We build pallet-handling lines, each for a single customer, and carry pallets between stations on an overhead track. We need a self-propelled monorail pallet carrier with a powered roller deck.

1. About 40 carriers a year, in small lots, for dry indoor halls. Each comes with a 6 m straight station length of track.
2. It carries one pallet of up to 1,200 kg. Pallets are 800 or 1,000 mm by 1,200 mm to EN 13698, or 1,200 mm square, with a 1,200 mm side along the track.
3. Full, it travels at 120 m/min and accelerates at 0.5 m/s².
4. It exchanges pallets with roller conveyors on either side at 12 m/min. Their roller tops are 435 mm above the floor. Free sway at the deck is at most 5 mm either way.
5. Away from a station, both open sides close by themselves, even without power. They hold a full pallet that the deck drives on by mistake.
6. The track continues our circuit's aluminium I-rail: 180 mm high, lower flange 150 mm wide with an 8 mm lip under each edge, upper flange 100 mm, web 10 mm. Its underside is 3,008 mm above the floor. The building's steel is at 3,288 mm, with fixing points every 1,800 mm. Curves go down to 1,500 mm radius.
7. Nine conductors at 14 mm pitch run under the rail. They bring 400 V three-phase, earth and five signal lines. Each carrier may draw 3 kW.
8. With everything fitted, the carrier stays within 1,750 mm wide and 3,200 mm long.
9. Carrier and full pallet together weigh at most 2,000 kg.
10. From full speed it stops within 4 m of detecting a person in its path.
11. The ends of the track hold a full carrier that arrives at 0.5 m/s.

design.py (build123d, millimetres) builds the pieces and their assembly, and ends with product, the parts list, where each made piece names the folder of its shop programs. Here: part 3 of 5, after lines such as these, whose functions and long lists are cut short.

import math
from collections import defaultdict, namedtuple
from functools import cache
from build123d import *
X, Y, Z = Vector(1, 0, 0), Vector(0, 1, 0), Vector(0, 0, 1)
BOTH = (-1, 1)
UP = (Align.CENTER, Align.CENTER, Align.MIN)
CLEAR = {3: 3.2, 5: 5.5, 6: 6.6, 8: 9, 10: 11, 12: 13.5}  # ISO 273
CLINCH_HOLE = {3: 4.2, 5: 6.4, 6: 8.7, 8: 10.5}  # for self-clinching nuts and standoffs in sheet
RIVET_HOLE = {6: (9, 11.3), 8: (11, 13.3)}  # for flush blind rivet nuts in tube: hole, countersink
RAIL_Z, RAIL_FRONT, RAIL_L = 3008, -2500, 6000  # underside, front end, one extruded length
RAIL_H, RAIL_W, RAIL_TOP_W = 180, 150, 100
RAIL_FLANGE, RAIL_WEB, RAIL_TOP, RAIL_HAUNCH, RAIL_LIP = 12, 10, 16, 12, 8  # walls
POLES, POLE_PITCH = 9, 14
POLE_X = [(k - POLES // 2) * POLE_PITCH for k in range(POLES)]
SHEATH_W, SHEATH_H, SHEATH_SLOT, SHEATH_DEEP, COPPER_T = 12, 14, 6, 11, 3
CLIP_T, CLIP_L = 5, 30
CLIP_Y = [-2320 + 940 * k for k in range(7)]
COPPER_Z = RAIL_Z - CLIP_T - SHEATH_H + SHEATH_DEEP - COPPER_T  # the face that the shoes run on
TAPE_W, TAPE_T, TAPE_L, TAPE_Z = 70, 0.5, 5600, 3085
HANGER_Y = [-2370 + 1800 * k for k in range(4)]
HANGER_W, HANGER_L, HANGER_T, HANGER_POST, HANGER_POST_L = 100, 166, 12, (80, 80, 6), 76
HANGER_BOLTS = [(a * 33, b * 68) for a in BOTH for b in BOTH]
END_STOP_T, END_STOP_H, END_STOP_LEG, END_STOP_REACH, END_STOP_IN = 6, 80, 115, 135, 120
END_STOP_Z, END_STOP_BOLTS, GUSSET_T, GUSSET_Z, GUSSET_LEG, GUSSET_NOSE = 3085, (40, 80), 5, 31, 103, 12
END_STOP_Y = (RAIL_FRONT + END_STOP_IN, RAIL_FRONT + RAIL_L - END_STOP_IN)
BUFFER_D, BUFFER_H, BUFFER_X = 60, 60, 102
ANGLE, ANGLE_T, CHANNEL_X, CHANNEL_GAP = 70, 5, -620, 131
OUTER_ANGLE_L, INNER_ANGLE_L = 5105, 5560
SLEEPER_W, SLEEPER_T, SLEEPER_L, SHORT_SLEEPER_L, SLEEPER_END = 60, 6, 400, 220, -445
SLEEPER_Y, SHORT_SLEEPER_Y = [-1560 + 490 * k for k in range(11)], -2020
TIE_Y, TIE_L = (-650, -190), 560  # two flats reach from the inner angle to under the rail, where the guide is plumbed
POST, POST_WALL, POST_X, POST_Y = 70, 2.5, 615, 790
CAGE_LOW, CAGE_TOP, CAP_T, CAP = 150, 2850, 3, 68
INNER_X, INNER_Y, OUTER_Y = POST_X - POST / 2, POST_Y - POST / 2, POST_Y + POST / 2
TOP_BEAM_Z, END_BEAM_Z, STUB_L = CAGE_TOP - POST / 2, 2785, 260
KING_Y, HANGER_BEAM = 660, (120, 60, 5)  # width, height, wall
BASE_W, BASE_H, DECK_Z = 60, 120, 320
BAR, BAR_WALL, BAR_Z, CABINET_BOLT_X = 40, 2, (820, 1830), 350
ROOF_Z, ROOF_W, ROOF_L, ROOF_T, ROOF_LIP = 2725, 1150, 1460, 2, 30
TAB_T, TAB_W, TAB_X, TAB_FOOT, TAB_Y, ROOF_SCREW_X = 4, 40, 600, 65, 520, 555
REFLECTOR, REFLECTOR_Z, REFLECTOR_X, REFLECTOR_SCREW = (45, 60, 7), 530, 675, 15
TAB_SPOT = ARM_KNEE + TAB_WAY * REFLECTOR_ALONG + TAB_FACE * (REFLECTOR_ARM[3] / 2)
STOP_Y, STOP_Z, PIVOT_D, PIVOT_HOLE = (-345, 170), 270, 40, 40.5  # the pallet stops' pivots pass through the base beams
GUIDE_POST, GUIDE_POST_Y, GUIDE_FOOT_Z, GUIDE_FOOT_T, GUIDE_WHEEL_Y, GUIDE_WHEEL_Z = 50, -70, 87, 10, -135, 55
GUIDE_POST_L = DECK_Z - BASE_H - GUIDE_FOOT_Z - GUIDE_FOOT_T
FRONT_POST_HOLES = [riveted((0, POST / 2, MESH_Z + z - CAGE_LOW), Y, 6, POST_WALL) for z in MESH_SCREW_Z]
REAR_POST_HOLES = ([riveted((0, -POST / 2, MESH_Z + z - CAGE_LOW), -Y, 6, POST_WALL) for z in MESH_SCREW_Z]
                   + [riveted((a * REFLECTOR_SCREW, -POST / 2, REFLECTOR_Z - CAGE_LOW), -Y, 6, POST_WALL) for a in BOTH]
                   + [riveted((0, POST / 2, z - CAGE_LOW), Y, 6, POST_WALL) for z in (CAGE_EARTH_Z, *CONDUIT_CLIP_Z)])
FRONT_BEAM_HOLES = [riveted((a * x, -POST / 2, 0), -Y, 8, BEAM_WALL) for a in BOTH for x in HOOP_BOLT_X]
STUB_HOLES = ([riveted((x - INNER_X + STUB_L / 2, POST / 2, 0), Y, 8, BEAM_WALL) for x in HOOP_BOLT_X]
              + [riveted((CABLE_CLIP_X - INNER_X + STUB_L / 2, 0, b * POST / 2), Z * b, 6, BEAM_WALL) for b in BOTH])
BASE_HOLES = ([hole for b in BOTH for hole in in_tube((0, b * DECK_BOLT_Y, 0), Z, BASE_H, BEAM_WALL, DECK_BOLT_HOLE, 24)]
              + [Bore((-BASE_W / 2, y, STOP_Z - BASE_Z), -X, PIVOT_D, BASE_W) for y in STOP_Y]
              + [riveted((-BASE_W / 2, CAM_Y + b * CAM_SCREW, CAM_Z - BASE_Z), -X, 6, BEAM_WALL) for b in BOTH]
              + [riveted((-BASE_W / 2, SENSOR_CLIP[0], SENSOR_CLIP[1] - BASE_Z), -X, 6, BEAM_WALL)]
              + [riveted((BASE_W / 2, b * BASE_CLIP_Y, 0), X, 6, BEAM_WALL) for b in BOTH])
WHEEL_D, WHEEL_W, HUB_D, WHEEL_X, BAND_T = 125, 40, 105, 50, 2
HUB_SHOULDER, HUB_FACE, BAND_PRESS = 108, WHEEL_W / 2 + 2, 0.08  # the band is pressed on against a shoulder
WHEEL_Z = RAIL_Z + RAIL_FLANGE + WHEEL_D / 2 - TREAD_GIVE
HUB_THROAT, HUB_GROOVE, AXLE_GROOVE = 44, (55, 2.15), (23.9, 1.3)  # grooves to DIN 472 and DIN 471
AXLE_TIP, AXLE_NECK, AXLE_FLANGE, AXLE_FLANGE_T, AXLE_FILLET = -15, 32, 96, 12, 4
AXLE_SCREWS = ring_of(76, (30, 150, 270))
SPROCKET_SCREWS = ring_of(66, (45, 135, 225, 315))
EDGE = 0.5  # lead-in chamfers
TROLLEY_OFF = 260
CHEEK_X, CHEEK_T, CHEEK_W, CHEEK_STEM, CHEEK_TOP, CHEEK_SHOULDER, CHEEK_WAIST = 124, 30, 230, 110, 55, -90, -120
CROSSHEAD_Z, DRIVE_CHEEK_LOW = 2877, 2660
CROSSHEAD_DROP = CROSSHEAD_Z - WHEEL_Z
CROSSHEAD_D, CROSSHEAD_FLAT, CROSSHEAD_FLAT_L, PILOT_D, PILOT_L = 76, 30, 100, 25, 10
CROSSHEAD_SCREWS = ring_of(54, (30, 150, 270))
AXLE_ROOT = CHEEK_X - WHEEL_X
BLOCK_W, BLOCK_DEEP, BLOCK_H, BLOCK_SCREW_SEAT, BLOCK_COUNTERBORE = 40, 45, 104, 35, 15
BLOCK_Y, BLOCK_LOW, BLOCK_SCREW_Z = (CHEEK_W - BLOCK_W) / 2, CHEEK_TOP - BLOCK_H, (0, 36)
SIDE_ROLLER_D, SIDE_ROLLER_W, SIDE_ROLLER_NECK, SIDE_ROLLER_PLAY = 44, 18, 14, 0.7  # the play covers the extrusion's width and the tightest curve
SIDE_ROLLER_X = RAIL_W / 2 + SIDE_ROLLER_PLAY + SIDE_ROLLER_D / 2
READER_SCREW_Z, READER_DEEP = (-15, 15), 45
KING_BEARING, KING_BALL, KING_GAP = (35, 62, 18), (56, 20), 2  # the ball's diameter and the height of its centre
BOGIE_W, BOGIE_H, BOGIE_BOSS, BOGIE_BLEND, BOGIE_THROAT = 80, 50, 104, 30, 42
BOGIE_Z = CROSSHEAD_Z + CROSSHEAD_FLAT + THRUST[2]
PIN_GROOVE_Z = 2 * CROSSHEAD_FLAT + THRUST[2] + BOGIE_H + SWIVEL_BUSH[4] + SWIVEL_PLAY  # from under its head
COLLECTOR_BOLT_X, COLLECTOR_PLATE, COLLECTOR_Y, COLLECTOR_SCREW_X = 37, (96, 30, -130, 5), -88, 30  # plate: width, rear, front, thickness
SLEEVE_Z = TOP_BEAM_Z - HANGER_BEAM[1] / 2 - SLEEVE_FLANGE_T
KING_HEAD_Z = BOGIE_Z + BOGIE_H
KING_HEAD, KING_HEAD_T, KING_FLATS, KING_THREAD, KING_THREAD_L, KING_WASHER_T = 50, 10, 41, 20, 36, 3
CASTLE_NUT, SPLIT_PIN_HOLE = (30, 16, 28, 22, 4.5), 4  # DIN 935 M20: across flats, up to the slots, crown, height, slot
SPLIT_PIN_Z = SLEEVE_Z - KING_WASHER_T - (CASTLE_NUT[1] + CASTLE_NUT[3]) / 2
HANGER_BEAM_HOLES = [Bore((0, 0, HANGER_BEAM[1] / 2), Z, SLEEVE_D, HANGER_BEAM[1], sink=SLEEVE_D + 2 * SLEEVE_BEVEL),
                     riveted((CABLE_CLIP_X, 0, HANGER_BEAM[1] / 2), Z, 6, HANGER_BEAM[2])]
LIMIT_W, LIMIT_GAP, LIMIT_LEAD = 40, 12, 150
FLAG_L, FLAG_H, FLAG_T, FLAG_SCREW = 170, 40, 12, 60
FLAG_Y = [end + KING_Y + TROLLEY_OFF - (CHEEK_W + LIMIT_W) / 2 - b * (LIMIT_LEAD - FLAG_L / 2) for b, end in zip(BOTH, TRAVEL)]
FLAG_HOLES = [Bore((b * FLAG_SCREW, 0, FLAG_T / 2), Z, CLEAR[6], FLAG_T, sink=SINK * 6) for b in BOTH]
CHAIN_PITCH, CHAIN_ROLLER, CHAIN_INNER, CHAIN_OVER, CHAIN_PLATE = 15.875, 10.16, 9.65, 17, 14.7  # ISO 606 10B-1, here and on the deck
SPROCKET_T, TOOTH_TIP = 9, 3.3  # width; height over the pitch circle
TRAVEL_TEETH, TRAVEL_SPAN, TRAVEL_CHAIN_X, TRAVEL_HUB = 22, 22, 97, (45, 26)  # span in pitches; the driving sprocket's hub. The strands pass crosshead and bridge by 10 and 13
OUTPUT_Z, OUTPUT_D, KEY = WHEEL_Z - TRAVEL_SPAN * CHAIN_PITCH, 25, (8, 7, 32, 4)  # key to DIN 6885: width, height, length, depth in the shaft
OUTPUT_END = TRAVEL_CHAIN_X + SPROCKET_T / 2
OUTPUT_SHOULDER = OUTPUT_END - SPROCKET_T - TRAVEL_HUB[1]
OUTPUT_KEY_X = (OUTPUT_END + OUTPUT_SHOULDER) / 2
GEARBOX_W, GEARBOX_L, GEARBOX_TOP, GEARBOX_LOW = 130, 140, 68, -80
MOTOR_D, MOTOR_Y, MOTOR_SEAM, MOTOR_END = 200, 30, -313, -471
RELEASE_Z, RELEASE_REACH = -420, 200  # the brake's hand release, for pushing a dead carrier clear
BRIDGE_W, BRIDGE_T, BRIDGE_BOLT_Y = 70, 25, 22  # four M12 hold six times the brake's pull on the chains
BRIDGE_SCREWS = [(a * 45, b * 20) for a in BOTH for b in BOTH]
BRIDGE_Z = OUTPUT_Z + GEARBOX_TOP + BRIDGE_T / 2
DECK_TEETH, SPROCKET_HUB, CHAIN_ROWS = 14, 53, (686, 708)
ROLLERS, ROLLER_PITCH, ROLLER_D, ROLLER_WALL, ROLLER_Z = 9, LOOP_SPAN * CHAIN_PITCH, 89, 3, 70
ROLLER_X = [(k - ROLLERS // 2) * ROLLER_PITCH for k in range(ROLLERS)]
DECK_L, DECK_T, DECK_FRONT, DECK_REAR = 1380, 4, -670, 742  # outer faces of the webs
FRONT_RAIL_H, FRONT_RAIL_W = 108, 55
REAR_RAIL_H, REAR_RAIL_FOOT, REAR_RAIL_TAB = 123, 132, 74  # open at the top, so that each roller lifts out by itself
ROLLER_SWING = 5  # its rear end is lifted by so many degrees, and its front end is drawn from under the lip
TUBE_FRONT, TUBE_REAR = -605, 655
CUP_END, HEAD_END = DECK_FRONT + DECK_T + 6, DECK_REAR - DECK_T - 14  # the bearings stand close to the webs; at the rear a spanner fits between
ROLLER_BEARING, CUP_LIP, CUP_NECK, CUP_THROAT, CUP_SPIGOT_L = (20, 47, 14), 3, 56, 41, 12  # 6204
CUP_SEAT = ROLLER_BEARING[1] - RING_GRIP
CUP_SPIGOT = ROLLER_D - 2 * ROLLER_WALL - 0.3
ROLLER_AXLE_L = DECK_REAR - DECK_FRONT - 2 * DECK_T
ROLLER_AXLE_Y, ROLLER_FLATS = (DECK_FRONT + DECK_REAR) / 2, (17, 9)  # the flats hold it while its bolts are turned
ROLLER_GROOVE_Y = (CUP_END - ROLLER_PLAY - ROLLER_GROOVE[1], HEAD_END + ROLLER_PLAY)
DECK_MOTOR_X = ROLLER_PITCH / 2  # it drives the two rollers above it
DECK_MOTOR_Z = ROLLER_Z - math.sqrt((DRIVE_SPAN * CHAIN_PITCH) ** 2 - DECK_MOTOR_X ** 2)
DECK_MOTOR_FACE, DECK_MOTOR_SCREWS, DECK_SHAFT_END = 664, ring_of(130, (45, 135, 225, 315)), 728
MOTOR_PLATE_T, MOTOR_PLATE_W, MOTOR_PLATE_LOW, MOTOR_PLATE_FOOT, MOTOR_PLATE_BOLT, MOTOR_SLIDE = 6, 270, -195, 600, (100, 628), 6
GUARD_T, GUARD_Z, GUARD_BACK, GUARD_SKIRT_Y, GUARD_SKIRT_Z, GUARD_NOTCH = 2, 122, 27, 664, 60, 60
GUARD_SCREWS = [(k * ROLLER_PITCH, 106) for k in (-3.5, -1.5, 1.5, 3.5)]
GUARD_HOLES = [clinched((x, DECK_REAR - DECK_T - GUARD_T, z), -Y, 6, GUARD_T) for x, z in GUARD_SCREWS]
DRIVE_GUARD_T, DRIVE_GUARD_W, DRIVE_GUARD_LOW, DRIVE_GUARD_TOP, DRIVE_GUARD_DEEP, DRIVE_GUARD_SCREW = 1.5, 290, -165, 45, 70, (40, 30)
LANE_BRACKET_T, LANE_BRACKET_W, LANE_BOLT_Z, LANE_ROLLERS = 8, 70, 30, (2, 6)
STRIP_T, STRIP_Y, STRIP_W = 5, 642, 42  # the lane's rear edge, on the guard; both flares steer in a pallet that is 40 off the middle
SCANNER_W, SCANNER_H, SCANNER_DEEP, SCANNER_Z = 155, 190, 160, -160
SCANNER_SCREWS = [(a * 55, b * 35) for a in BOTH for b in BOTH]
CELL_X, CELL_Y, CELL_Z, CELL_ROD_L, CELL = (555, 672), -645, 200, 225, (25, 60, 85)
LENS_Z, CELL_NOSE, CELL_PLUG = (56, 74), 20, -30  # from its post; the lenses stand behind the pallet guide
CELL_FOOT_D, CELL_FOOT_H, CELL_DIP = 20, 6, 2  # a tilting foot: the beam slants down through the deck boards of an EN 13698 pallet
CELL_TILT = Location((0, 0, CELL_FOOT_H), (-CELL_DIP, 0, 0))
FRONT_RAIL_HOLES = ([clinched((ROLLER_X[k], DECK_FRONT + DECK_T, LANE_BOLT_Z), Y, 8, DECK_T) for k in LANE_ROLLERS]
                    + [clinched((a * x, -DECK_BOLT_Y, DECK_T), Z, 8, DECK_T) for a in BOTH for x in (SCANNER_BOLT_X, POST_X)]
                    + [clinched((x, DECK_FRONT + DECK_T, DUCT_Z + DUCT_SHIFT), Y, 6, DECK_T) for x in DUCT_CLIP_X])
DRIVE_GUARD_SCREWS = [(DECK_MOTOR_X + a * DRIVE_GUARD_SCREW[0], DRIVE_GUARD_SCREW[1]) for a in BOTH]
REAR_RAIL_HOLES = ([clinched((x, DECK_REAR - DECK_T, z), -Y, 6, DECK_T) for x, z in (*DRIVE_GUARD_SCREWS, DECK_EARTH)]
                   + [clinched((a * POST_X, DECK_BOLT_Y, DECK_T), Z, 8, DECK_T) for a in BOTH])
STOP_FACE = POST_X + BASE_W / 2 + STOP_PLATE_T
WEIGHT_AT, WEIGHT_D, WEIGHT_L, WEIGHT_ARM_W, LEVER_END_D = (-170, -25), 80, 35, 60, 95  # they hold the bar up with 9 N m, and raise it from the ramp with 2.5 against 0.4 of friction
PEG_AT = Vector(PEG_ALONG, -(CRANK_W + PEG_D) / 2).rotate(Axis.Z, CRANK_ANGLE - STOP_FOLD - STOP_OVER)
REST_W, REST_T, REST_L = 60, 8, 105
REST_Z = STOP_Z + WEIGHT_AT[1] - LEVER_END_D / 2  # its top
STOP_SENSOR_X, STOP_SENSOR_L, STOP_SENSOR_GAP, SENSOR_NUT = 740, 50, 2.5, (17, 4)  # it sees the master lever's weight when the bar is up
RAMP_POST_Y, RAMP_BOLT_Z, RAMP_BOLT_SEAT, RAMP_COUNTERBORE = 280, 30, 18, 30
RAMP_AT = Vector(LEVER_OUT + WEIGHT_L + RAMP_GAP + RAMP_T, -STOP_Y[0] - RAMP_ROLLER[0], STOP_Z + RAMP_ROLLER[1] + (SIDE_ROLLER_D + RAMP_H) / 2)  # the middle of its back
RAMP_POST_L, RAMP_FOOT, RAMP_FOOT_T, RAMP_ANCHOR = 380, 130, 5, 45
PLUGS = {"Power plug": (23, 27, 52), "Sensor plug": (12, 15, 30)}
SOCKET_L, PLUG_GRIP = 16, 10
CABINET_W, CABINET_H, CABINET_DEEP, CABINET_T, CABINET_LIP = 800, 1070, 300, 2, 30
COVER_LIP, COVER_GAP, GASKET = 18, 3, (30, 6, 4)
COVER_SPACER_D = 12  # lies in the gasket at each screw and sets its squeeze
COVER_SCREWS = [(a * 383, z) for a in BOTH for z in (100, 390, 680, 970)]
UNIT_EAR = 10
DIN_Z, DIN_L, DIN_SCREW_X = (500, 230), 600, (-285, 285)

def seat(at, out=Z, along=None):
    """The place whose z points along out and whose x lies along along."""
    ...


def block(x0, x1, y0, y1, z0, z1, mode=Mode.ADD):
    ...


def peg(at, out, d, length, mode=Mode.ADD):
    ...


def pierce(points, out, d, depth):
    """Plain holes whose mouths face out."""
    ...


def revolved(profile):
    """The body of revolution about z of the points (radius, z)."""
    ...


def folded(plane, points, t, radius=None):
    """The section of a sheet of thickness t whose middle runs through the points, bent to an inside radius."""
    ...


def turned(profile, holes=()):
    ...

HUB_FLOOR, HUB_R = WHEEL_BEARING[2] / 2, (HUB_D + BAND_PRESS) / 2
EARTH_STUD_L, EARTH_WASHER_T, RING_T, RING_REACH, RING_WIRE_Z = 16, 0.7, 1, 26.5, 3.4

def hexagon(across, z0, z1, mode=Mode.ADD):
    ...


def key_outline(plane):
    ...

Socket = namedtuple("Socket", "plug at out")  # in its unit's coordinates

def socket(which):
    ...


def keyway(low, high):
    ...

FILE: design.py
def pitch_radius(teeth):
    return CHAIN_PITCH / 2 / math.sin(math.pi / teeth)


def sprocket_rows(teeth, rows=(0,)):
    """Rows of teeth for single chains, the first about z = 0; a gap points along x."""
    with BuildSketch(mode=Mode.PRIVATE) as rim:
        Circle(pitch_radius(teeth) + TOOTH_TIP)
        with PolarLocations(pitch_radius(teeth), teeth):
            Circle(CHAIN_ROLLER / 2 + 0.15, mode=Mode.SUBTRACT)
            Polygon((-2.2, -4.7), (6, -8), (6, 8), (-2.2, 4.7), align=None, mode=Mode.SUBTRACT)
    for row in rows:
        extrude(rim.sketch.moved(Location((0, 0, row - rows[0]))), SPROCKET_T / 2, both=True)


TRAVEL_SET_SCREW = OUTPUT_KEY_X - TRAVEL_CHAIN_X - 4


@cache
def make_wheel_sprocket():
    face = WHEEL_X + HUB_FACE - TRAVEL_CHAIN_X
    with BuildPart() as sprocket:
        sprocket_rows(TRAVEL_TEETH)
        peg((0, 0, face), Z, 80, -face)
        peg((0, 0, face), -Z, HUB_THROAT - 0.1, 4)
        Cylinder(AXLE_NECK / 2 + 3, 2 * WHEEL_W, mode=Mode.SUBTRACT)
        pierce([(x, y, face) for x, y in SPROCKET_SCREWS], -Z, CLEAR[6], WHEEL_W)
    return sprocket.part


@cache
def make_travel_sprocket():
    with BuildPart() as sprocket:
        sprocket_rows(TRAVEL_TEETH)
        peg((0, 0, -SPROCKET_T / 2), -Z, *TRAVEL_HUB)
        keyway(OUTPUT_SHOULDER - TRAVEL_CHAIN_X, SPROCKET_T / 2)
        peg((0, 0, TRAVEL_SET_SCREW), Y, 6, TRAVEL_HUB[0], Mode.SUBTRACT)
    return sprocket.part


def finned_motor(d, body, cowl):
    """A brake motor from its flange at z = 0 down: finned frame, then the cowl over brake, fan and encoder."""
    with BuildPart(mode=Mode.PRIVATE) as motor:
        add(revolved([(0, 0), (0.3 * d, 0), (0.42 * d, -0.15 * d), (0.42 * d, -body), (d / 2, -body), (d / 2, 0.1 * d - body - cowl),
                      (0.47 * d, 0.03 * d - body - cowl), (0.4 * d, -body - cowl), (0, -body - cowl)]))
        with Locations((0, 0, -body)):
            with PolarLocations(0.44 * d, 24):
                Box(0.09 * d, 4, body - 0.22 * d, align=UP)
        with Locations((0, 0, -body - cowl)):
            with PolarLocations(0.24 * d, 12):
                Box(0.22 * d, 0.05 * d, 3, align=UP, mode=Mode.SUBTRACT)  # the fan's grille
    return motor.part


TERMINAL_BOX = (135, 100, -137, -247)  # reach, width, top, bottom
TRAVEL_SOCKET = Socket("Power plug", Vector(TERMINAL_BOX[0], MOTOR_Y, -222), X)


@cache
def make_travel_gearmotor():
    reach, wide, top, low = TERMINAL_BOX
    with BuildPart() as case:
        block(-GEARBOX_W / 2 + 6, GEARBOX_W / 2 - 6, 20 - GEARBOX_L / 2 - 10, GEARBOX_L / 2 + 10, GEARBOX_LOW, GEARBOX_TOP)
        fillet(case.edges().filter_by(Axis.X), 22)
        peg((-GEARBOX_W / 2, 0, 0), X, 90, GEARBOX_W)
        with Locations((0, MOTOR_Y, GEARBOX_LOW)):
            add(finned_motor(MOTOR_D, GEARBOX_LOW - MOTOR_SEAM, MOTOR_SEAM - MOTOR_END))
        block(70, reach, MOTOR_Y - wide / 2, MOTOR_Y + wide / 2, low, top)
        block(-MOTOR_D / 2 - 1, -80, MOTOR_Y - 30, MOTOR_Y + 30, MOTOR_SEAM + 15, MOTOR_SEAM + 105)  # rating plate
        socket(TRAVEL_SOCKET)
        peg((-RELEASE_REACH, MOTOR_Y, RELEASE_Z), X, 8, RELEASE_REACH)
        peg((-RELEASE_REACH, MOTOR_Y, RELEASE_Z), X, 14, 30)  # the release lever and its grip
        peg((-GEARBOX_W / 2, 0, 0), X, OUTPUT_D + 5.1, GEARBOX_W, Mode.SUBTRACT)
        pierce([(x, y, GEARBOX_TOP) for x, y in BRIDGE_SCREWS], Z, 10, 20)
    return case.part


@cache
def make_travel_shaft():
    """One of the differential's two half shafts."""
    with BuildPart() as shaft:
        peg((OUTPUT_SHOULDER, 0, 0), X, OUTPUT_D, OUTPUT_END - OUTPUT_SHOULDER)
        peg((OUTPUT_SHOULDER, 0, 0), -X, OUTPUT_D + 5, OUTPUT_SHOULDER - 1)
        extrude(key_outline(Plane((OUTPUT_KEY_X, 0, OUTPUT_D / 2 - KEY[3]))), KEY[1], mode=Mode.SUBTRACT)
    return shaft.part


DECK_KEY_Z, DECK_SET_SCREW_Y = sum(CHAIN_ROWS) / 2 - DECK_MOTOR_FACE, 721
DECK_SOCKET = Socket("Power plug", Vector(-112, 0, -215), -X)


@cache
def make_deck_gearmotor():
    with BuildPart() as case:
        add(revolved([(0, 4), (30, 4), (30, 0), (80, 0), (80, -12), (56, -12), (66, -40), (66, -125), (45, -135), (0, -135)]))
        with Locations((0, 0, -135)):
            add(finned_motor(145, 160, 130))
        block(-112, -55, -42, 42, -260, -170)
        socket(DECK_SOCKET)
        pierce([(0, 0, 4)], Z, OUTPUT_D + 5.1, 100)
        pierce([(x, y, 0) for x, y in DECK_MOTOR_SCREWS], Z, 8, 12)
    return case.part


@cache
def make_deck_shaft():
    with BuildPart() as shaft:
        peg((0, 0, -95), Z, OUTPUT_D + 5, 95 + CHAIN_ROWS[0] - SPROCKET_T / 2 - DECK_MOTOR_FACE)
        peg((0, 0, 0), Z, OUTPUT_D, DECK_SHAFT_END - DECK_MOTOR_FACE)
        extrude(key_outline(Plane((OUTPUT_D / 2 - KEY[3], 0, DECK_KEY_Z + 3), x_dir=Z, z_dir=X)), KEY[1], mode=Mode.SUBTRACT)
    return shaft.part


@cache
def make_roller_sprocket():
    tube, end = TUBE_REAR - CHAIN_ROWS[0], HEAD_END - CHAIN_ROWS[0]
    with BuildPart() as head:
        add(revolved([(0, tube - 8), (CUP_SPIGOT / 2, tube - 8), (CUP_SPIGOT / 2, tube), (ROLLER_D / 2, tube), (ROLLER_D / 2, tube + CUP_LIP),
                      (SPROCKET_HUB / 2, tube + CUP_LIP), (SPROCKET_HUB / 2, end), (0, end)]))
        sprocket_rows(DECK_TEETH, CHAIN_ROWS)
        with Locations((0, 0, end)):
            CounterBoreHole(CUP_THROAT / 2, CUP_SEAT / 2, ROLLER_BEARING[2])
    return head.part


@cache
def make_motor_sprocket():
    with BuildPart() as sprocket:
        peg((0, 0, -SPROCKET_T / 2), Z, 45, DECK_SHAFT_END - CHAIN_ROWS[0] + SPROCKET_T / 2)
        sprocket_rows(DECK_TEETH, CHAIN_ROWS)
        keyway(-SPROCKET_T, DECK_SHAFT_END - CHAIN_ROWS[0])
        peg((0, 0, DECK_SET_SCREW_Y - CHAIN_ROWS[0]), -Y, 6, pitch_radius(DECK_TEETH), Mode.SUBTRACT)
    return sprocket.part


@cache
def make_chain(teeth, span, slant=0.0):
    """A loop round two like sprockets, span pitches apart along x, whose gaps are turned back by slant degrees."""
    r, step, wrap, far = pitch_radius(teeth), 360 / teeth, teeth / 2, span * CHAIN_PITCH
    pins = []
    for k in range(2 * span + teeth):
        s = (k + (90 + slant) / step % 1) % (2 * span + teeth)
        side, s = (1, s) if s < span + wrap else (-1, s - span - wrap)
        half = Vector(s * CHAIN_PITCH - far / 2, r) if s < span else Vector(far / 2, 0) + Vector(0, r).rotate(Axis.Z, (span - s) * step)
        pins.append(Vector(far / 2, 0) + half * side)
    with BuildSketch(mode=Mode.PRIVATE) as plates:
        with Locations((far / 2, 0)):
            SlotCenterToCenter(far, 2 * r + 0.7 * CHAIN_PLATE)
            SlotCenterToCenter(far, 2 * r - 0.7 * CHAIN_PLATE, mode=Mode.SUBTRACT)
        with Locations(*pins):
            Circle(CHAIN_PLATE / 2)
    with BuildPart() as chain:
        for b in BOTH:
            extrude(plates.sketch.moved(Location((0, 0, b * CHAIN_INNER / 2))), (CHAIN_OVER - CHAIN_INNER) / 2, dir=Z * b)
        with Locations(*pins):
            Cylinder(CHAIN_ROLLER / 2, CHAIN_INNER)
    return chain.part


COLLECTOR_SOCKET = Socket("Power plug", Vector(66, 0, 33), X)
SHOES = ((-56, -10), (2, 48))  # where each pole's two shoes begin and end


@cache
def make_collector():
    """Two carbon shoes to each pole, each on a sprung arm of its own, so that the earth holds when one lifts (EN 60204-1, 12.7)."""
    top, fork = COPPER_Z - CROSSHEAD_Z + CROSSHEAD_FLAT, (SHOES[0][1] + SHOES[1][0]) / 2
    with BuildPart() as collector:
        block(-66, 66, -38, 38, 0, 70)
        fillet(collector.edges().filter_by(Axis.Z), 6)
        half = [(10, 70), (10, 92), (38, top - 26), (52, top - 22), (52, top - 12), (6, top - 12), (6, top - 22), (24, top - 26)]
        with BuildSketch(Plane.YZ, mode=Mode.PRIVATE) as arms:
            Polygon(*[(fork + y, z) for y, z in half], (fork, 102), *[(fork - y, z) for y, z in reversed(half)], align=None)
        for x in POLE_X:
            extrude(arms.sketch.moved(Location((x, 0, 0))), 4.5, both=True)
            for front, rear in SHOES:
                block(x - 2, x + 2, front, rear, top - 12, top)
        socket(COLLECTOR_SOCKET)
        pierce([(a * COLLECTOR_SCREW_X, 0, 0) for a in BOTH], -Z, 6, 14)
    return collector.part


READER_SOCKET = Socket("Sensor plug", Vector(READER_DEEP / 2, 0, CHEEK_T), Z)
LIMIT_SOCKET = Socket("Sensor plug", Vector(-LIMIT_W / 2, 0, CHEEK_T), Z)


@cache
def make_code_reader():
    with BuildPart() as reader:
        block(0, READER_DEEP, -30, 30, CHEEK_T - 85, CHEEK_T)
        fillet(reader.edges().filter_by(Axis.Z), 4)
        block(8, READER_DEEP - 8, -20, 20, CHEEK_T - 85, CHEEK_T - 84, Mode.SUBTRACT)  # its window faces the tape
        socket(READER_SOCKET)
        pierce([(READER_DEEP, y, CHEEK_T / 2) for y in READER_SCREW_Z], X, CLEAR[5], READER_DEEP)
    return reader.part


@cache
def make_limit_switch():
    """EN 50041 housing; its sensing face looks at the web."""
    with BuildPart() as switch:
        block(-LIMIT_W, 0, -LIMIT_W / 2, LIMIT_W / 2, RAIL_WEB / 2 + FLAG_T + LIMIT_GAP - CHEEK_X, CHEEK_T)
        chamfer(switch.faces().sort_by(Axis.Z)[0].edges(), 2)
        socket(LIMIT_SOCKET)
        pierce([(-LIMIT_W, y, CHEEK_T / 2) for y in READER_SCREW_Z], -X, CLEAR[5], LIMIT_W)
    return switch.part


@cache
def make_stop_sensor():
    """Its sensing face lies on z = 0."""
    return turned([(0, 0), (5.5, 0), (6, -0.5), (6, 5 - STOP_SENSOR_L), (4, 5 - STOP_SENSOR_L), (4, -STOP_SENSOR_L), (0, -STOP_SENSOR_L)])


SCANNER_MOUNT, SCANNER_FOOT, SCANNER_BROW = 25, 14, 105  # stand-off; where its window begins and ends, from below


def scanner_plan(z):
    w, front = SCANNER_W / 2, -SCANNER_MOUNT - SCANNER_DEEP
    with BuildSketch(Plane.XY.offset(z), mode=Mode.PRIVATE) as plan:
        Polygon((-w, -SCANNER_MOUNT), (-w, front + 45), (42 - w, front), (w - 42, front), (w, front + 45), (w, -SCANNER_MOUNT), align=None)
        fillet(plan.vertices(), 10)
    return plan.sketch


SCANNER_EYE = (0, -SCANNER_MOUNT - SCANNER_DEEP + SCANNER_W / 2)
SCANNER_SOCKET = Socket("Sensor plug", Vector(0, -100, SCANNER_H / 2), Z)


@cache
def make_scanner_housing():
    low = -SCANNER_H / 2
    with BuildPart() as housing:
        extrude(scanner_plan(low + SCANNER_BROW), SCANNER_H - SCANNER_BROW, dir=Z)
        chamfer(housing.faces().sort_by(Axis.Z)[-1].edges(), 6)
        block(-SCANNER_W / 2 + 2, SCANNER_W / 2 - 2, -SCANNER_MOUNT - 22, -SCANNER_MOUNT, low, low + SCANNER_BROW)
        block(-SCANNER_W / 2 + 2, SCANNER_W / 2 - 2, SCANNER_EYE[1], -SCANNER_MOUNT, low, low + SCANNER_FOOT)
        peg((*SCANNER_EYE, low), Z, SCANNER_W - 4, SCANNER_FOOT)
        block(-24, 24, -SCANNER_MOUNT - SCANNER_DEEP, 2 - SCANNER_MOUNT - SCANNER_DEEP, 30, 78, Mode.SUBTRACT)  # lamp panel
        socket(SCANNER_SOCKET)
    return housing.part


@cache
def make_scanner_window():
    with BuildPart() as window:
        with Locations((*SCANNER_EYE, SCANNER_FOOT - SCANNER_H / 2)):
            Cone(SCANNER_W / 2 - 19, SCANNER_W / 2 - 17.5, SCANNER_BROW - SCANNER_FOOT, align=UP)
    return window.part


@cache
def make_scanner_mount():
    with BuildPart() as mount:
        block(-SCANNER_W / 2 - 5, SCANNER_W / 2 + 5, -SCANNER_MOUNT, 0, -55, 55)
        for a in BOTH:
            peg((a * (SCANNER_W / 2 + 5), -SCANNER_MOUNT / 2 - 8, -5), X * a, 40, 12)  # tilt knobs
        pierce([(x, 0, z) for x, z in SCANNER_SCREWS], Y, 6, 14)
    return mount.part

@cache
def make_photocell():
    w, deep, high = CELL
    with BuildPart() as cell:
        with Locations(CELL_TILT):
            block(-w / 2, w / 2, CELL_NOSE - deep, CELL_NOSE, 0, high)
            fillet(cell.edges().filter_by(Axis.X), 4)
            pierce([(0, CELL_NOSE, z) for z in LENS_Z], Y, 14, 1.5)
            peg((0, CELL_PLUG, 0), -Z, 10, 14)  # M12 plug
        peg((0, 0, 0), Z, CELL_FOOT_D, 2 * CELL_FOOT_H)
        pierce([(0, 0, 0)], -Z, 12, 20)
    return cell.part


@cache
def make_reflector():
    with BuildPart() as reflector:
        with BuildSketch():
            RectangleRounded(*REFLECTOR[:2], 4)
        extrude(amount=REFLECTOR[2])
    return reflector.part


@cache
def make_cover_gasket():
    """Stuck inside the cover, whose face is y = 0."""
    width, free, _ = GASKET
    with BuildPart() as gasket:
        with BuildSketch(Plane.XZ):
            Rectangle(CABINET_W + 2, CABINET_H + 2)
            Rectangle(CABINET_W + 2 - 2 * width, CABINET_H + 2 - 2 * width, mode=Mode.SUBTRACT)
        extrude(amount=free)
        pierce([(x, 0, z - CABINET_H / 2) for x, z in COVER_SCREWS], Y, COVER_SPACER_D - 0.5, free)  # tight, to keep the spacers when the cover is off
    return gasket.part


@cache
def make_gland():
    with BuildPart() as gland:
        add(revolved([(0, -9), (10, -9), (10, 0), (11.5, 0), (11.5, 21), (9, 27), (0, 27)]))
        hexagon(25, 0, 6)
        hexagon(24, 8, 17)
        Cylinder(6.8, 60, mode=Mode.SUBTRACT)
    return gland.part


@cache
def make_gland_nut():
    with BuildPart() as nut:
        hexagon(26, 0, 6)
        Cylinder(10, 20, mode=Mode.SUBTRACT)
    return nut.part


@cache
def make_stop_button():
    return turned([(0, -14), (11, -14), (11, 0), (15, 0), (15, 12), (11, 12), (11, 20), (20, 20), (20, 28), (15, 33), (0, 35)])


@cache
def make_reset_button():
    return turned([(0, -14), (11, -14), (11, 0), (15, 0), (15, 12), (11.5, 12), (11.5, 11), (0, 11)])


@cache
def make_warning_lamp():
    return turned([(0, -14), (11, -14), (11, 0), (25, 0), (25, 12), (23, 12), (21, 38), (14, 46), (0, 48)])


@cache
def make_switch_knob():
    with BuildPart() as knob:
        block(-24, 24, -24, 24, 0, 7)
        peg((0, 0, -14), Z, 22, 14)
        peg((0, 0, 7), Z, 34, 8)
        block(-5, 5, -22, 22, 15, 30)
    return knob.part


@cache
def make_contact_block(w, deep):
    with BuildPart() as contacts:
        block(-w / 2, w / 2, -w / 2, w / 2, 0, deep)
        pierce([(0, 0, 0)], -Z, 22, 14)
    return contacts.part


@cache
def make_wall_unit(w, h, deep):
    """Inverter or resistor with a fixing ear above and below; its back lies on y = 0."""
    with BuildPart() as unit:
        block(-w / 2, w / 2, 0, deep, -h / 2, h / 2)
        fillet(unit.edges().filter_by(Axis.Z).group_by(Axis.Y)[-1], 5)
        block(-w / 2, w / 2, 0, 3, -h / 2 - 2 * UNIT_EAR, h / 2 + 2 * UNIT_EAR)
        for k in range(-2, 3):
            block(k * w / 6 - 2, k * w / 6 + 2, 8, min(50, deep - 6), -h / 2, h / 2, Mode.SUBTRACT)  # air ways of the heat sink
        pierce([(0, 0, b * (h / 2 + UNIT_EAR)) for b in BOTH], -Y, CLEAR[5], 3)
    return unit.part


@cache
def make_din_rail():
    with BuildPart() as rail:  # EN 60715, 35 x 7.5
        extrude(folded(Plane.YZ, [(7, -17.5), (7, -13), (0.5, -13), (0.5, 13), (7, 13), (7, 17.5)], 1, 0.5), DIN_L / 2, both=True)
        pierce([(x, 0, 0) for x in DIN_SCREW_X], -Y, CLEAR[5], 1)
    return rail.part


@cache
def make_din_unit(w, h, deep, poles):
    """Switchgear whose sprung foot snaps behind the rail's lips, with a row of terminals above and below."""
    with BuildPart() as unit:
        block(-w / 2, w / 2, 4.5, deep, -h / 2, h / 2)
        block(-w, w, 6.5, 7.5, -17.5, 17.5, Mode.SUBTRACT)
        block(-w, w, 4.5, 6.5, -16.9, 16.9, Mode.SUBTRACT)
        for b in BOTH:
            block(-w, w, 0.7 * deep, deep, b * 0.28 * h, b * h, Mode.SUBTRACT)
        pierce([((k + 0.5 - poles / 2) * w / poles, 0.7 * deep, b * 0.39 * h) for k in range(poles) for b in BOTH], Y, 5, 4)
    return unit.part


# ======== Where each copy stands, what it moves with, what holds it and when it goes in

PLACES, BODIES = defaultdict(list), defaultdict(list)
JOINS, JOINTS, COUPLES, LOOPS, STOPS, ORDER = [], [], [], [], [], []
HOME, TURNED = Location(), Location((0, 0, 0), (0, 0, 180))


def put(piece, place, body):
    PLACES[piece].append(place if isinstance(place, Location) else Location(place))
    BODIES[body].append(name := f"{piece}-{len(PLACES[piece])}")
    return name


def normal(place):
    return Plane(place).z_dir


def point(place, at):
    return (place * Location(at)).position


def step(steps, copies, way=None, travel=0):
    copies = [copies] if isinstance(copies, str) else list(copies)
    steps.append({"put": copies, **({"from": list(way), "travel": travel} if way else {})})


def fit(steps, piece, place, body, way=None, travel=60, **joins):
    """Puts one copy in, as the next step; joins name how it is held and the copies that hold it."""
    name = put(piece, place, body)
    step(steps, name, way, travel)
    for how, others in joins.items():
        JOINS.extend([name, other, how] for other in ([others] if isinstance(others, str) else others))
    return name


def fasten(steps, piece, points, out, body, frame=HOME, travel=70, round_by=()):
    """Screws or nuts on seats that face out, all in one step; round_by is the rest of their way out of a recess."""
    seats = [frame * seat(at, out) for at in points]
    names = [put(piece, place, body) for place in seats]
    if round_by:
        steps.append({"put": names, "path": [list(move) for move in (normal(seats[0]) * travel, *round_by)]})
    else:
        step(steps, names, normal(seats[0]), travel)
    return names


def place_of(copy):
    piece, k = copy.rsplit("-", 1)
    return PLACES[piece][int(k) - 1]


def rivet_nuts(steps, tube, holes, body="cage"):
    for hole in holes:
        for d in (d for d, sizes in RIVET_HOLE.items() if sizes == (hole.d, hole.sink)):
            place = place_of(tube) * seat(hole.at, hole.out)
            fit(steps, f"{'Rivet' if hole.depth <= 3 else 'Long rivet'} nut M{d}", place, body, normal(place), 25, crimp=tube)


def clinch_nuts(steps, sheet, holes, round_by=()):
    for hole in holes:
        d = next(d for d, size in CLINCH_HOLE.items() if size == hole.d)
        nut, = fasten(steps, f"Clinch nut M{d}", [hole.at], hole.out, "cage", place_of(sheet), 10, round_by)
        JOINS.append([nut, sheet, "press"])


def earth(steps, place, body, screw, stud_in=None):
    """A lug on a serrated washer and a bare spot, under a bolt or on a clinch stud of its own; its wire leaves along the place's x."""
    if stud_in:
        fit(steps, "Earth stud", place * Location((0, 0, -CABINET_T)), body, -normal(place), 25, press=stud_in)
    for piece, z in (("Serrated lock washer", 0), ("Earth lug", EARTH_WASHER_T), (screw, EARTH_WASHER_T + RING_T)):
        fit(steps, piece, place * Location((0, 0, z)), body, normal(place), 25)


def plug_end(unit, which):
    """Where the cable leaves the plug of a placed unit."""
    return point(place_of(unit), which.at + which.out * (SOCKET_L + PLUGS[which.plug][2]))


def plug_in(steps, unit, which, body):
    fasten(steps, which.plug, [which.at + which.out * SOCKET_L], which.out, body, place_of(unit), 20)


def group(name, steps):
    ORDER.append({"group": name, "steps": steps})
    return "@" + name


def hinge(name, on, at, axis, **more):
    JOINTS.append({"name": name, "type": "hinge", "on": on, "moves": name, "at": list(at), "axis": list(axis), **more})


def build_track():
    steps, body = [], "track"
    rail = fit(steps, "Rail", (0, RAIL_FRONT, RAIL_Z), body)
    top, mounted = RAIL_Z + RAIL_H + HANGER_T, []
    for k, y in enumerate(HANGER_Y):
        hanger = []
        post = fit(hanger, "Hanger post", (0, y, top), body)
        fit(hanger, "Hanger plate", (0, y, top - HANGER_T), body, -Z, weld=post)
        mounted.append(fit(hanger, "Hanger plate", seat((0, y, top + HANGER_POST_L), Z, Y), body, Z, weld=post))  # bolted under the building's steelwork
        step(steps, group(f"hanger {k + 1}", hanger), Z, 40)
        fasten(steps, "Bolt M10x25", [(x, y + dy, top) for x, dy in HANGER_BOLTS], Z, body, travel=140)
    clips = [put("Conductor clip", (0, y, RAIL_Z), body) for y in CLIP_Y]
    step(steps, clips, -Z, 40)
    fasten(steps, "Nylon-patch sunk screw M6x16", [(0, y, RAIL_Z - CLIP_T) for y in CLIP_Y], -Z, body)
    for x in POLE_X:
        pole = [put(piece, (x, RAIL_FRONT, RAIL_Z - CLIP_T - SHEATH_H), body) for piece in ("Conductor sheath", "Conductor copper")]
        step(steps, pole, -Y, RAIL_L)
        JOINS.extend([pole[0], clip, "clamp"] for clip in clips)
    fit(steps, "Code tape", (-RAIL_WEB / 2, RAIL_FRONT + RAIL_L / 2, TAPE_Z), body, -X, 90, glue=rail)
    for y in FLAG_Y:
        flag = fit(steps, "Limit flag", seat((RAIL_WEB / 2 + FLAG_T / 2, y, WHEEL_Z), X, Y), body, X, 90)
        fasten(steps, "Nylon-patch sunk screw M6x20", [hole.at for hole in FLAG_HOLES], Z, body, place_of(flag))
    earth(steps, EARTHS["rail"], body, "Bolt M6x12")
    ORDER.extend(steps)
    steps, end = [], RAIL_FRONT + RAIL_L
    sleepers = [put("Sleeper", (SLEEPER_END, y, SLEEPER_T / 2), body) for y in SLEEPER_Y]
    short = put("Short sleeper", (SLEEPER_END, SHORT_SLEEPER_Y, SLEEPER_T / 2), body)
    ties = [put("Floor tie", (CHANNEL_X + CHANNEL_GAP / 2 + TIE_L, y, SLEEPER_T / 2), body) for y in TIE_Y]
    fit(steps, "Inner floor angle", seat((CHANNEL_X + CHANNEL_GAP / 2, end, SLEEPER_T), Z, -Y), body, weld=[*sleepers, short, *ties])
    step(steps, [*sleepers, short, *ties], -Z, 30)
    fit(steps, "Outer floor angle", seat((CHANNEL_X - CHANNEL_GAP / 2, end - OUTER_ANGLE_L, SLEEPER_T), Z, Y), body, Z, weld=sleepers)
    step(ORDER, group("floor guide", steps), Z, 100)
    return [*mounted, *sleepers, short, *ties]


def build_ramp():
    """It is set to the carrier as that stands in the station, and anchored."""
    steps, feet, body, x, z = [], [], "track", RAMP_AT.X + BAR / 2, RAMP_AT.Z + RAMP_BOLT_Z
    fit(steps, "Station ramp", seat(RAMP_AT, -X, Y), body)
    for b in BOTH:
        stand, y = [], RAMP_AT.Y + b * RAMP_POST_Y
        feet.append(fit(stand, "Ramp foot", (x, y, 0), body))
        fit(stand, "Ramp post", (x, y, RAMP_FOOT_T), body, Z, weld=feet[-1])
        step(steps, group(f"ramp stand {len(feet)}", stand), X, 60)
        fasten(steps, "Bolt M12x40", [(RAMP_AT.X - RAMP_BOLT_SEAT, y, z)], -X, body)
        fasten(steps, "Lock nut M12", [(RAMP_AT.X + BAR_WALL, y, z)], X, body)
    step(ORDER, group("station ramp", steps), X, 100)
    return feet


def build_end_stops():
    buffers, sheaths = [], [f"Conductor sheath-{k + 1}" for k in range(POLES)]
    fit(ORDER, "Conductor feed", (0, RAIL_FRONT, RAIL_Z), "track", -Y, clamp=sheaths)
    fit(ORDER, "Conductor end cap", Location((0, RAIL_FRONT + RAIL_L, RAIL_Z)) * TURNED, "track", Y, clamp=sheaths)
    for y, turn in zip(END_STOP_Y, (TURNED, HOME)):
        frame = Location((0, y, END_STOP_Z)) * turn
        for flip in (HOME, Location((0, 0, 0), (0, 180, 0))):
            place, own = frame * flip, []
            angle = fit(own, "End stop", place, "track")
            for b in BOTH:
                fit(own, "End stop gusset", place * Location((RAIL_WEB / 2 + END_STOP_T, END_STOP_T, b * GUSSET_Z)), "track", normal(place) * b, 20, weld=angle)
            step(ORDER, group(f"{angle} with gussets", own), Plane(place).x_dir, 90)
            buffers += fasten(ORDER, "Buffer", [(BUFFER_X, 0, 0)], -Y, "track", place, 30)
            fasten(ORDER, "Lock nut M8", [(BUFFER_X, END_STOP_T, 0)], Y, "track", place, 30)
        face = RAIL_WEB / 2 + END_STOP_T
        fasten(ORDER, "Bolt M12x40", [(face, dy, 0) for dy in END_STOP_BOLTS], X, "track", frame, 50)
        fasten(ORDER, "Lock nut M12", [(-face, dy, 0) for dy in END_STOP_BOLTS], -X, "track", frame, 30)
    return buffers


def build_cage():
    """The weldment, MIG welded in a jig and painted; then its rivet nuts are set."""
    steps, body, posts = [], "cage", {}
    for a, turn in zip(BOTH, (HOME, TURNED)):
        side, x = [], a * POST_X
        base = fit(side, "Base beam", turn * Location((-POST_X, 0, DECK_Z - BASE_H / 2)), body)
        for b, piece in zip(BOTH, ("Front upright", "Rear upright")):
            posts[a, b] = fit(side, piece, (x, b * POST_Y, CAGE_LOW), body, Y * b, weld=base)
            fit(side, "Tube cap", (x, b * POST_Y, CAGE_TOP), body, Z, weld=posts[a, b])
            fit(side, "Tube cap", (x, b * POST_Y, CAGE_LOW - CAP_T), body, -Z, weld=posts[a, b])
        posts[a] = fit(side, "Top beam", (x, 0, TOP_BEAM_Z), body, X * a, 90, weld=[posts[a, b] for b in BOTH])
        for b in BOTH:
            fit(side, "Roof tab", Location((a * TAB_X, b * TAB_Y, ROOF_Z + ROOF_T)) * (TURNED if a < 0 else HOME), body, -Z, weld=posts[a])
        stub = fit(side, "Hoop stub", Location((a * (INNER_X - STUB_L / 2), POST_Y, END_BEAM_Z), (0, 180 * (a < 0), 0)), body, X * -a, weld=posts[a, 1])
        fit(side, "Tube cap", seat((a * (INNER_X - STUB_L), POST_Y, END_BEAM_Z), X * -a, Y), body, X * -a, weld=stub)
        plate = fit(side, "Stop plate", turn * seat((-STOP_FACE, 0, STOP_Z), X, Y), body, X * a, weld=base)
        for y in STOP_Y:
            fit(side, "Stop pivot", turn * seat((-STOP_FACE, y, STOP_Z), -X), body, X * a, 90, weld=[plate, base])
            fit(side, "Stop rest", turn * seat((-STOP_FACE, y + WEIGHT_AT[0], REST_Z - REST_T / 2), -X, Y), body, X * a, weld=plate)
        fit(side, "Stop peg", turn * seat((-STOP_FACE, STOP_Y[0] + PEG_AT.X, STOP_Z + PEG_AT.Y), -X), body, X * a, weld=plate)
        if a < 0:
            post = fit(side, "Guide post", (x, GUIDE_POST_Y, DECK_Z - BASE_H - GUIDE_POST_L / 2), body, -Z, weld=base)
            fit(side, "Guide foot", (CHANNEL_X, GUIDE_WHEEL_Y, GUIDE_FOOT_Z), body, -Z, weld=post)
        posts["side", a] = group("aisle frame" if a < 0 else "station frame", side)
    step(steps, posts["side", -1])
    fit(steps, "Front beam", (0, -POST_Y, END_BEAM_Z), body, X, weld=[posts[a, -1] for a in BOTH])
    for z in BAR_Z:
        fit(steps, "Cabinet bar", (0, POST_Y, z), body, X, weld=[posts[a, 1] for a in BOTH])
    for b in BOTH:
        beam = fit(steps, "Hanger beam", (0, b * KING_Y, TOP_BEAM_Z), body, X, weld=[posts[a] for a in BOTH])
        fit(steps, "King sleeve", (0, b * KING_Y, SLEEVE_Z), body, -Z, 160, weld=beam)
    step(steps, posts["side", 1], X, 100)
    for piece, holes in (("Front upright", FRONT_POST_HOLES), ("Rear upright", REAR_POST_HOLES), ("Front beam", FRONT_BEAM_HOLES), ("Hoop stub", STUB_HOLES),
                         ("Hanger beam", HANGER_BEAM_HOLES), ("Base beam", BASE_HOLES)):
        for k in range(len(PLACES[piece])):
            rivet_nuts(steps, f"{piece}-{k + 1}", holes)
    return group("cage", steps)


def build_wheel(name, place, on, axle, driven=False):
    """A wheel on its axle, as a group; the sprocket goes on before the axle."""
    steps, out = [], normal(place)
    hub = fit(steps, "Wheel hub", place, name)
    tyre, band = put("Wheel tyre", place, name), put("Tyre band", place, name)
    step(steps, [tyre, band], -out, 50)
    JOINS.append([band, hub, "press"])
    low = place * Location((0, 0, -HUB_FLOOR))
    outer, inner = put("Wheel bearing outer ring", low, name), put("Wheel bearing inner ring", low, on)
    step(steps, [outer, inner], -out, 40)
    JOINS.append([outer, hub, "press"])
    fit(steps, "Hub circlip", low * Location((0, 0, -2.05)), name, -out, 20, snap=hub)
    sprocket, row = None, place * Location((0, 0, TRAVEL_CHAIN_X - WHEEL_X))
    if driven:
        sprocket = fit(steps, "Wheel sprocket", row, name, out, 20)
        fasten(steps, "Nylon-patch cap screw M6x45", [(x, y, SPROCKET_T / 2) for x, y in SPROCKET_SCREWS], Z, name, row)
    shaft = fit(steps, axle, place, on, out, 100, press=inner)
    fit(steps, "Axle circlip", low * Location((0, 0, -1.25)), on, -out, 20, snap=shaft)
    hinge(name, on, place.position, X if abs(out.X) > 0.5 else Z)
    return group(name, steps), tyre, sprocket


def track_roller(steps, name, place, on, kind="Side roller"):
    """Its stud goes in with thread lock."""
    step(steps, [put(kind + " stud", place, on), put(kind, place, name)], normal(place), 25)
    hinge(name, on, point(place, (0, 0, SIDE_ROLLER_NECK + SIDE_ROLLER_W / 2)), normal(place))


def build_travel_drive(y, body):
    steps, sprockets = [], []
    halves = [(f"{side} half shaft", Location((0, y, OUTPUT_Z)) * turn) for side, turn in (("aisle", TURNED), ("station", HOME))]
    motor = put("Travel gearmotor", (0, y, OUTPUT_Z), body)
    step(steps, [motor, *[put("Travel gearmotor shaft", at, name) for name, at in halves]])
    for name, at in halves:
        place = at * seat((TRAVEL_CHAIN_X, 0, 0), X, Z)
        fit(steps, "Key", at * Location((OUTPUT_KEY_X, 0, OUTPUT_D / 2 - KEY[3])), name, Z, 15)
        sprockets.append((name, fit(steps, "Travel sprocket", place, name, normal(place))))
        fasten(steps, "Nylon-patch set screw M6x10", [(0, OUTPUT_D / 2 + 10, TRAVEL_SET_SCREW)], Y, name, place, 15)
        hinge(name, body, place.position, X)
    fit(steps, "Motor bridge", (0, y, BRIDGE_Z), body, Z)
    fasten(steps, "Nylon-patch sunk screw M10x40", [(x, y + dy, BRIDGE_Z + BRIDGE_T / 2) for x, dy in BRIDGE_SCREWS], Z, body)
    return group("travel drive", steps), motor, sprockets


def build_trolley(steps, body, y, bogie):
    """The crosshead goes under the bogie's bar; then the cheeks, with their wheels, go on from both sides."""
    swivel, driven, wheels = [], body == "drive trolley", []
    head = fit(swivel, "Crosshead", (0, y, CROSSHEAD_Z), body)
    pin = fit(swivel, "Trolley pin", (0, y, CROSSHEAD_Z - CROSSHEAD_FLAT), body, -Z, 140, press=head)
    step(swivel, [put(piece, seat((0, y, BOGIE_Z), -Z), on) for piece, on in (("Thrust bearing shaft washer", body), ("Thrust bearing race", bogie))], Z, 100)
    step(steps, group(body + " swivel", swivel), -Z, 80)
    fit(steps, "Swivel circlip", (0, y, CROSSHEAD_Z - CROSSHEAD_FLAT + PIN_GROOVE_Z + 0.05), body, Z, 15, snap=pin)
    for a, side, turn in zip(BOTH, ("aisle", "station"), (TURNED, HOME)):
        half, frame = [], Location((0, y, 0)) * turn * seat((CHEEK_X, 0, WHEEL_Z), X, Y)
        name = f"{body} {side} wheel"
        wheel, tyre, sprocket = build_wheel(name, frame * Location((0, 0, -AXLE_ROOT)), body, "Wheel axle", driven)
        if driven:
            COUPLES.append({"follows": name, "drive": "travel", "between": [tyre, "Rail-1"], "friction": True})
        wheels.append((name, sprocket))
        fit(half, "Drive cheek" if driven else "Cheek", frame, body)
        for b in BOTH:
            fit(half, "Roller block", frame * Location((b * BLOCK_Y, 0, 0)), body, X * -a)
            fasten(half, "Nylon-patch cap screw M8x50", [(b * BLOCK_Y, z, -BLOCK_SCREW_SEAT) for z in BLOCK_SCREW_Z], -Z, body, frame)
            track_roller(half, f"{body} {side} roller {'front' if a * b < 0 else 'rear'}", frame * seat((b * BLOCK_Y, BLOCK_LOW, SIDE_ROLLER_X - CHEEK_X), -Y), body,
                         "Side roller" if driven else "Flanged roller")
        step(half, wheel, X * -a, 70)
        fasten(half, "Nylon-patch sunk screw M10x30", [(x, z, CHEEK_T) for x, z in AXLE_SCREWS], Z, body, frame)
        step(steps, group(f"{body} {side} cheek", half), X * a, 40)
        fasten(steps, "Nylon-patch sunk screw M10x50", [(x, z + CROSSHEAD_DROP, CHEEK_T) for x, z in CROSSHEAD_SCREWS], Z, body, frame)
        if driven:
            piece, which, deep, screw = ("Code reader", READER_SOCKET, READER_DEEP, "M5x55") if a < 0 else ("Limit switch", LIMIT_SOCKET, LIMIT_W, "M5x50")
            unit = fit(steps, piece, frame * Location((-a * CHEEK_W / 2, 0, 0)), body, -Y)
            fasten(steps, f"Nylon-patch cap screw {screw}", [(-a * (CHEEK_W / 2 + deep), z, CHEEK_T / 2) for z in READER_SCREW_Z], X * -a, body, frame)
            plug_in(steps, unit, which, body)
    if driven:
        drive, motor, drivers = build_travel_drive(y, body)
        step(steps, drive, -Z, 250)
        for a, (name, sprocket), (shaft, driver) in zip(BOTH, wheels, drivers):
            fasten(steps, "Bolt M12x50", [(a * (CHEEK_X + CHEEK_T), y + b * BRIDGE_BOLT_Y, BRIDGE_Z) for b in BOTH], X * a, body)
            chain = put("Travel chain", seat((a * TRAVEL_CHAIN_X, y, OUTPUT_Z), X * a, Z), body)
            steps.append({"put": [chain], "in_place": "opened"})
            COUPLES.append({"follows": shaft, "drive": name, "between": [driver, sprocket], "belt": chain})
        plug_in(steps, motor, TRAVEL_SOCKET, body)
    if body == "lead trolley":
        under = CROSSHEAD_Z - CROSSHEAD_FLAT
        fit(steps, "Collector plate", (0, y, under - COLLECTOR_PLATE[3]), body, -Z)
        fasten(steps, "Bolt M8x20", [(a * COLLECTOR_BOLT_X, y, under - COLLECTOR_PLATE[3]) for a in BOTH], -Z, body)
        collector = fit(steps, "Collector", (0, y + COLLECTOR_Y, under), body, -Y, 100)
        fasten(steps, "Bolt M6x16", [(a * COLLECTOR_SCREW_X, y + COLLECTOR_Y, under - COLLECTOR_PLATE[3]) for a in BOTH], -Z, body)
        plug_in(steps, collector, COLLECTOR_SOCKET, body)
    if not driven:
        LOOPS.extend({"between": ["track", body], "type": "slot", "along": list(Y), "at": [0, y + b * BLOCK_Y, RAIL_Z], "axis": list(Z)} for b in BOTH)


def build_bogie(body, y, trolleys):
    """A bar that rests on two trolleys; the cage hangs from its middle."""
    bar_steps, steps, top = [], [], BOGIE_Z + BOGIE_H
    bar = fit(bar_steps, "Bogie bar", seat((0, y, BOGIE_Z), Z, Y), body)
    for b in BOTH:
        fit(bar_steps, "Plain bush", (0, y + b * TROLLEY_OFF, BOGIE_Z + EDGE), body, Z, 60, press=bar)
        fit(bar_steps, "Flanged bush", (0, y + b * TROLLEY_OFF, top), body, Z, 40, press=bar)
    cup, ball = (put(piece, (0, y, top - KING_BEARING[2]), on) for piece, on in (("King bearing outer ring", body), ("King bearing inner ring", "cage")))
    step(bar_steps, [cup, ball], Z, 30)
    JOINS.append([cup, bar, "press"])
    step(steps, group(body + " bar", bar_steps))
    for b, trolley in zip(BOTH, trolleys):
        build_trolley(steps, trolley, y + b * TROLLEY_OFF, body)
    return group(body, steps)


def hang_cage(steps, built, body, y):
    step(steps, built, Z, 600)
    fit(steps, "King pin", (0, y, KING_HEAD_Z), "cage", Z, 240)
    fasten(steps, "King washer", [(0, y, SLEEVE_Z)], -Z, "cage")
    fit(steps, "Castle nut", seat((0, y, SLEEVE_Z - KING_WASHER_T), -Z, X), "cage", -Z, 40)
    fit(steps, "Split pin", seat((CASTLE_NUT[2] / 2, y, SPLIT_PIN_Z), X, Y), "cage", X, 50)


def on_deck(x, y, z):
    return Vector(x, y, DECK_Z + z)


def build_roller(k):
    steps, body, x = [], f"roller {k + 1}", ROLLER_X[k]
    along = lambda y, way=Y: seat(on_deck(x, y, ROLLER_Z), way, X)
    tube = fit(steps, "Roller tube", along(TUBE_FRONT), body)
    cup = fit(steps, "Roller cup", along(CUP_END), body, -Y, weld=tube)
    sprocket = fit(steps, "Roller sprocket", along(CHAIN_ROWS[0]), body, Y, weld=tube)
    for y, way, housing in ((CUP_END, -Y, cup), (HEAD_END - ROLLER_BEARING[2], Y, sprocket)):
        outer = put("Roller bearing outer ring", along(y), body)
        step(steps, [outer, put("Roller bearing inner ring", along(y), "cage")], way, 40)
        JOINS.append([outer, housing, "press"])
        if housing is cup:  # the axle goes in through this bearing, and the other goes on over its far end
            axle = fit(steps, "Roller axle", along(ROLLER_AXLE_Y), "cage", -Y, ROLLER_AXLE_L)
    for y, b in zip(ROLLER_GROOVE_Y, BOTH):
        fit(steps, "Roller circlip", along(y + 0.05), "cage", Y * b, 20, snap=axle)
    hinge(body, "cage", on_deck(x, 0, ROLLER_Z), Y)
    return group(body, steps), sprocket


DRIVE_SLANT = math.degrees(math.atan2(ROLLER_Z - DECK_MOTOR_Z, DECK_MOTOR_X))


def build_deck():
    steps, body, deck = [], "cage", Location((0, 0, DECK_Z))
    rollers = [build_roller(k) for k in range(ROLLERS)]
    drive, motor_at = [], seat(on_deck(DECK_MOTOR_X, DECK_MOTOR_FACE, DECK_MOTOR_Z), Y, X)
    motor = put("Deck gearmotor", motor_at, body)
    step(drive, [motor, put("Deck gearmotor shaft", motor_at, "deck drive")])
    plug_in(drive, motor, DECK_SOCKET, body)
    fit(drive, "Motor plate", on_deck(DECK_MOTOR_X, 0, 0), body, Y, 150)
    fasten(drive, "Nylon-patch screw M8x16", [(x, y, MOTOR_PLATE_T) for x, y in DECK_MOTOR_SCREWS], Z, body, motor_at)
    fit(drive, "Key", motor_at * seat((OUTPUT_D / 2 - KEY[3], 0, DECK_KEY_Z + 3), X, Z), "deck drive", X, 15)
    driver = fit(drive, "Motor sprocket", motor_at * Location((0, 0, CHAIN_ROWS[0] - DECK_MOTOR_FACE)), "deck drive", Y)
    fasten(drive, "Nylon-patch set screw M6x10", [(0, -OUTPUT_D / 2 - 10, DECK_SET_SCREW_Y - DECK_MOTOR_FACE)], -Y, "deck drive", motor_at, 15)
    hinge("deck drive", body, motor_at.position, Y)
    drive = group("deck drive", drive)
    rear, front, guard = [], [], []
    rail = fit(rear, "Rear deck rail", deck, body)
    fit(rear, "Chain fence", deck, body, -Y, 80, weld=rail)
    clinch_nuts(rear, rail, REAR_RAIL_HOLES, (Z * REAR_RAIL_H,))
    clinch_nuts(front, fit(front, "Front deck rail", deck, body), FRONT_RAIL_HOLES, (Y * FRONT_RAIL_W,))
    step(steps, group("rear rail", rear))  # both rails stand in a jig, and each roller is swung in between them
    step(steps, group("front rail", front), -Y, 80)
    step(steps, drive, -Z, 100)
    feet = [(DECK_MOTOR_X + a * MOTOR_PLATE_BOLT[0], MOTOR_PLATE_BOLT[1]) for a in BOTH]
    fasten(steps, "Bolt M8x25", [(x, y, -MOTOR_PLATE_T) for x, y in feet], -Z, body, deck)
    fasten(steps, "Lock nut M8", [(x, y, DECK_T) for x, y in feet], Z, body, deck, 25)
    for k, ((built, _), x) in enumerate(zip(rollers, ROLLER_X)):
        nose = on_deck(x, DECK_FRONT + DECK_T, ROLLER_Z + ROLLER_BEARING[0] / 2)
        steps.append({"put": [built], "turn": {"at": list(nose), "axis": list(X), "angle": ROLLER_SWING}, "path": [[0, FRONT_RAIL_W, 5], [0, 0, 150]]})
        fasten(steps, "Bolt M10x25", [(x, DECK_REAR, ROLLER_Z)], Y, body, deck)
        if k not in LANE_ROLLERS:
            fasten(steps, "Bolt M10x25", [(x, DECK_FRONT, ROLLER_Z)], -Y, body, deck)
    middle = ROLLERS // 2
    for k in (*range(middle, -1, -1), *range(middle + 1, ROLLERS)):  # the drive runs outward from the motor, in alternate rows
        row = CHAIN_ROWS[k % 2]
        if k in (middle, middle + 1):
            start, way = on_deck(DECK_MOTOR_X, row, DECK_MOTOR_Z), Vector(ROLLER_X[k] - DECK_MOTOR_X, 0, ROLLER_Z - DECK_MOTOR_Z).normalized()
            chain, before, wheel = put("Drive chain", seat(start, Y if k == middle else -Y, way), body), "deck drive", driver
        else:
            near = k + 1 if k < middle else k - 1
            chain, before, wheel = put("Roller chain", seat(on_deck(ROLLER_X[min(k, near)], row, ROLLER_Z), Y, X), body), f"roller {near + 1}", rollers[near][1]
        steps.append({"put": [chain], "in_place": "opened"})
        COUPLES.append({"follows": f"roller {k + 1}", "drive": before, "between": [rollers[k][1], wheel], "belt": chain})
    hood = fit(guard, "Chain guard", deck, body)
    fit(guard, "Guide strip", on_deck(0, STRIP_Y, GUARD_Z + GUARD_T), body, Z, weld=hood)
    clinch_nuts(guard, hood, GUARD_HOLES, (-Z * GUARD_Z,))
    step(steps, group("chain guard", guard), Z, 130)
    fasten(steps, "Nylon-patch screw M6x12", [(x, DECK_REAR, z) for x, z in GUARD_SCREWS], Y, body, deck)
    fit(steps, "Drive guard", on_deck(DECK_MOTOR_X, DECK_REAR, 0), body, Y, 90)
    fasten(steps, "Nylon-patch screw M6x10", [(x, DECK_REAR + DRIVE_GUARD_T, z) for x, z in DRIVE_GUARD_SCREWS], Y, body, deck)
    return group("deck", steps)

def photocell_place(a, x):
    """The inner cell looks across the deck for the pallet, the outer along its edge."""
    to_x, to_y = (-POST_X - TAB_SPOT.X, INNER_Y - TAB_SPOT.Z) if x < POST_X else (x, INNER_Y)
    return Location(on_deck(a * x, CELL_Y, CELL_Z), (0, 0, math.degrees(math.atan2(a * (x - to_x), to_y - CELL_Y))))
